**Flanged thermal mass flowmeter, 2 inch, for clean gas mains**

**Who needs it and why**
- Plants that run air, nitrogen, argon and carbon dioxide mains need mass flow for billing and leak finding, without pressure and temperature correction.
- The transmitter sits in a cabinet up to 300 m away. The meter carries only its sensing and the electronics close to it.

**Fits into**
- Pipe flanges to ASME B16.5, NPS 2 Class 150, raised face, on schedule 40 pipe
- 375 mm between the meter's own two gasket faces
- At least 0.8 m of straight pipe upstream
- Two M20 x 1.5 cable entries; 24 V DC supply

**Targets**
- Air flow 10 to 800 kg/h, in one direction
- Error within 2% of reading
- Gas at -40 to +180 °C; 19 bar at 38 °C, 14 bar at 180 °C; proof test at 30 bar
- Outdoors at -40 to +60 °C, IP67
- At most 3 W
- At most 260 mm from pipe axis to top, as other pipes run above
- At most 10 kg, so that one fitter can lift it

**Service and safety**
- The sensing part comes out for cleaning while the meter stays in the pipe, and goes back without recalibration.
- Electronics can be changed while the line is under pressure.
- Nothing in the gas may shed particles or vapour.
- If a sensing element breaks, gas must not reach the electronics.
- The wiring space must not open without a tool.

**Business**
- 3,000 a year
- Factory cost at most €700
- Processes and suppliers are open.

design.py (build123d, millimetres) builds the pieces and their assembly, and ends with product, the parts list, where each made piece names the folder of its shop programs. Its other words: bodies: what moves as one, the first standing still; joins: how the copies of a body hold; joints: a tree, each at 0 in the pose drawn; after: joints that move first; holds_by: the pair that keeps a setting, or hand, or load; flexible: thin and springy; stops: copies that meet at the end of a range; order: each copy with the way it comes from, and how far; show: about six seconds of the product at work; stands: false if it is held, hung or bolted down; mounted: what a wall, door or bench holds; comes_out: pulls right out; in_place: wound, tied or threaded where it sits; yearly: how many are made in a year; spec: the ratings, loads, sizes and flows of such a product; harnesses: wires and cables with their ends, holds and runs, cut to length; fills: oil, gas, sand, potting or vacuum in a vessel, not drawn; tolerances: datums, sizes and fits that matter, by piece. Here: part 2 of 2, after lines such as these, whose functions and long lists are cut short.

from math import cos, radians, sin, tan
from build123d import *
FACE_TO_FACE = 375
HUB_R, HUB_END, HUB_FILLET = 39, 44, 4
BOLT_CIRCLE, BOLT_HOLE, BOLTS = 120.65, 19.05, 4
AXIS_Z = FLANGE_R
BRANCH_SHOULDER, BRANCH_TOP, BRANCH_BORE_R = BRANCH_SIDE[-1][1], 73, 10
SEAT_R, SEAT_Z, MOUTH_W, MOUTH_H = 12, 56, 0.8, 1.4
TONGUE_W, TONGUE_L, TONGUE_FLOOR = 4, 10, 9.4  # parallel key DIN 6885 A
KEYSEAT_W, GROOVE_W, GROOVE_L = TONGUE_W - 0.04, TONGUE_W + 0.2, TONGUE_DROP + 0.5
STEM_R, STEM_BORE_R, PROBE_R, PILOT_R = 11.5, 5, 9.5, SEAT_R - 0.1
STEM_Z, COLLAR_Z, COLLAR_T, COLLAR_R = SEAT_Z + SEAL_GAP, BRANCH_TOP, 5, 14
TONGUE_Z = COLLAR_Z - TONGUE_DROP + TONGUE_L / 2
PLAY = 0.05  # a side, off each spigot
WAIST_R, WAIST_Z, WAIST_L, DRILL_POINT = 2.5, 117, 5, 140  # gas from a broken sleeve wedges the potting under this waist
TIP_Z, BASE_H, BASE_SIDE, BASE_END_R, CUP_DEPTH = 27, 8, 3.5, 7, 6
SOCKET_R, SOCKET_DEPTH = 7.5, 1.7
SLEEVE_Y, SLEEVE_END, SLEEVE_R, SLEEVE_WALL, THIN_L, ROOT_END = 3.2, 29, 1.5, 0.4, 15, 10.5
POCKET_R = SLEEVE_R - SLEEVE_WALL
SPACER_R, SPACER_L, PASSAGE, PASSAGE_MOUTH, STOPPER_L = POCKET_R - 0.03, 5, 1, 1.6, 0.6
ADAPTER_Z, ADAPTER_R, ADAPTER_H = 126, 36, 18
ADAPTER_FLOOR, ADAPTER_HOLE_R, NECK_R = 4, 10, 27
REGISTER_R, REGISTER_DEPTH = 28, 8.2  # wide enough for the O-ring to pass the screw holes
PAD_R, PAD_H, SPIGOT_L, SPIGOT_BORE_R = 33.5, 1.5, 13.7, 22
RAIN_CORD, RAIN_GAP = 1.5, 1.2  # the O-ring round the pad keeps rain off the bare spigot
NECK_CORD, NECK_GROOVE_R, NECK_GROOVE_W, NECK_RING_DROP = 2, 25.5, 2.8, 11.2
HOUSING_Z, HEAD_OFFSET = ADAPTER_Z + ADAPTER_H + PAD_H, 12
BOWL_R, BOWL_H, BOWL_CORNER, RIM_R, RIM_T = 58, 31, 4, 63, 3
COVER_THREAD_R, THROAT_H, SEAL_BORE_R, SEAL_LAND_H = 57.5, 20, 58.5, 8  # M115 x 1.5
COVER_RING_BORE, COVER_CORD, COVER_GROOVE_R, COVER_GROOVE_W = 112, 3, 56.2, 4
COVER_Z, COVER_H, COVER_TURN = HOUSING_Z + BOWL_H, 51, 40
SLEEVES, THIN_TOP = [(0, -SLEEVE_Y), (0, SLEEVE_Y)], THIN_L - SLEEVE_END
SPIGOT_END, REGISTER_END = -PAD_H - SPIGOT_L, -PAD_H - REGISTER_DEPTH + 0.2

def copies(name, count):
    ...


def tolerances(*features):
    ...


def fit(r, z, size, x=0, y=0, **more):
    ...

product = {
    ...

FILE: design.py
    "tolerances": {
        "Flange": tolerances({"at": [HUB_R, 0, 0], "place": 0.2, "ra": 6.3}),
        "Measuring tube": {"datums": [[SEAT_R + 1.3, 0, BRANCH_TOP], [SEAT_R, 0, TONGUE_Z]],
                           **tolerances({"at": [SEAT_R - 1, 0, SEAT_Z], "place": 0.025, "ra": 0.4}, fit(SEAT_R, TONGUE_Z, "H9"),
                                        *[{"at": [side * GROOVE_W / 2, SEAT_R + 1, TONGUE_Z], "place": 0.05} for side in (1, -1)])},
        "Stem": {"datums": [[SEAT_R + 1.3, 0, COLLAR_Z], [PILOT_R, 0, TONGUE_Z]],
                 **tolerances({"at": [SEAT_R - 1, 0, STEM_Z], "place": 0.025, "ra": 0.4}, fit(PILOT_R, TONGUE_Z, "h9"), fit(COLLAR_R, COLLAR_Z + 1, "h11"),
                              fit(STEM_R, WAIST_Z, "h11"), fit(SOCKET_R - PLAY, TIP_Z - 0.5, "h8"), fit(ADAPTER_HOLE_R - PLAY, ADAPTER_Z + 2, "h8"),
                              *[{"at": [side * KEYSEAT_W / 2, TONGUE_FLOOR + 1, TONGUE_Z], "place": 0.0125} for side in (1, -1)])},
        "Sensor tip": tolerances(fit(SOCKET_R, -1, "H9"), *[fit(r, 3 - SLEEVE_END, [-0.02, 0.02], x, y, position=0.12)
                                                            for x, y in SLEEVES for r in (SLEEVE_R, POCKET_R)]),
        "Stopper": tolerances(fit(SPACER_R, 0.2, "h9")),
        "Spacer": tolerances(fit(SPACER_R, SPACER_L / 2, "h9")),
        "Neck adapter": tolerances(fit(NECK_R, ADAPTER_H - NECK_RING_DROP, "H8", ra=0.8), fit(REGISTER_R, ADAPTER_H - 1, "H8"), fit(ADAPTER_HOLE_R, 2, "H8")),
        "Housing": tolerances(fit(REGISTER_R - PLAY, REGISTER_END + 1, "h8", HEAD_OFFSET), fit(NECK_R - PLAY, SPIGOT_END + 0.7, "h8", HEAD_OFFSET),
                              fit(NECK_GROOVE_R, -PAD_H - NECK_RING_DROP, "h9", HEAD_OFFSET, ra=1.6),
                              {"at": [HEAD_OFFSET + PAD_R + 1, 0, RAIN_GAP - PAD_H], "place": 0.05, "ra": 1.6},
                              fit(SEAL_BORE_R - 2 * PLAY, BOWL_H + 1, "h9"), fit(COVER_GROOVE_R, BOWL_H + SEAL_LAND_H / 2, "h9", ra=1.6)),
        "Cover": tolerances(fit(SEAL_BORE_R, SEAL_LAND_H / 2, "H8", ra=0.8)),
    },
    "stands": False,
    "mounted": copies("Flange", 2),
    "spec": {
        "size": [FACE_TO_FACE, None, AXIS_Z + COVER_Z + COVER_H], "grams": 8350, "celsius": [-40, 60], "ambient": 60,
        "bar": 19, "range_c": [-40, 180], "bar_at_c": {"38": 19, "100": 16.2, "150": 14.8, "180": 14.1},  # ASME B16.5 Class 150, group 2.2
        "use": "outdoor", "ip": 67, "volts": 24, "watts": 2.5,  # the mean at full heat: 90 mA in the heater, 15 mA for the rest
        "mates": [*[[flange, f"PCD {BOLT_CIRCLE}"] for flange in copies("Flange", 2)], ["Housing-1", "M20x1.5"]],
        "wetted": ["Measuring tube-1", *copies("Flange", 2), "Process seal-1", "Stem-1", "Sensor tip-1", *copies("Stopper", 2)],
        "meets": ["air", "N2", "Ar", "CO2"],
        "flows": [{"of": "air", "bar": 19, "in": [5 - FACE_TO_FACE / 2, 0, AXIS_Z], "out": [FACE_TO_FACE / 2 - 5, 0, AXIS_Z]}],
        "loads": [{"in": "Measuring tube-1", "bar": 30}],
    },
}
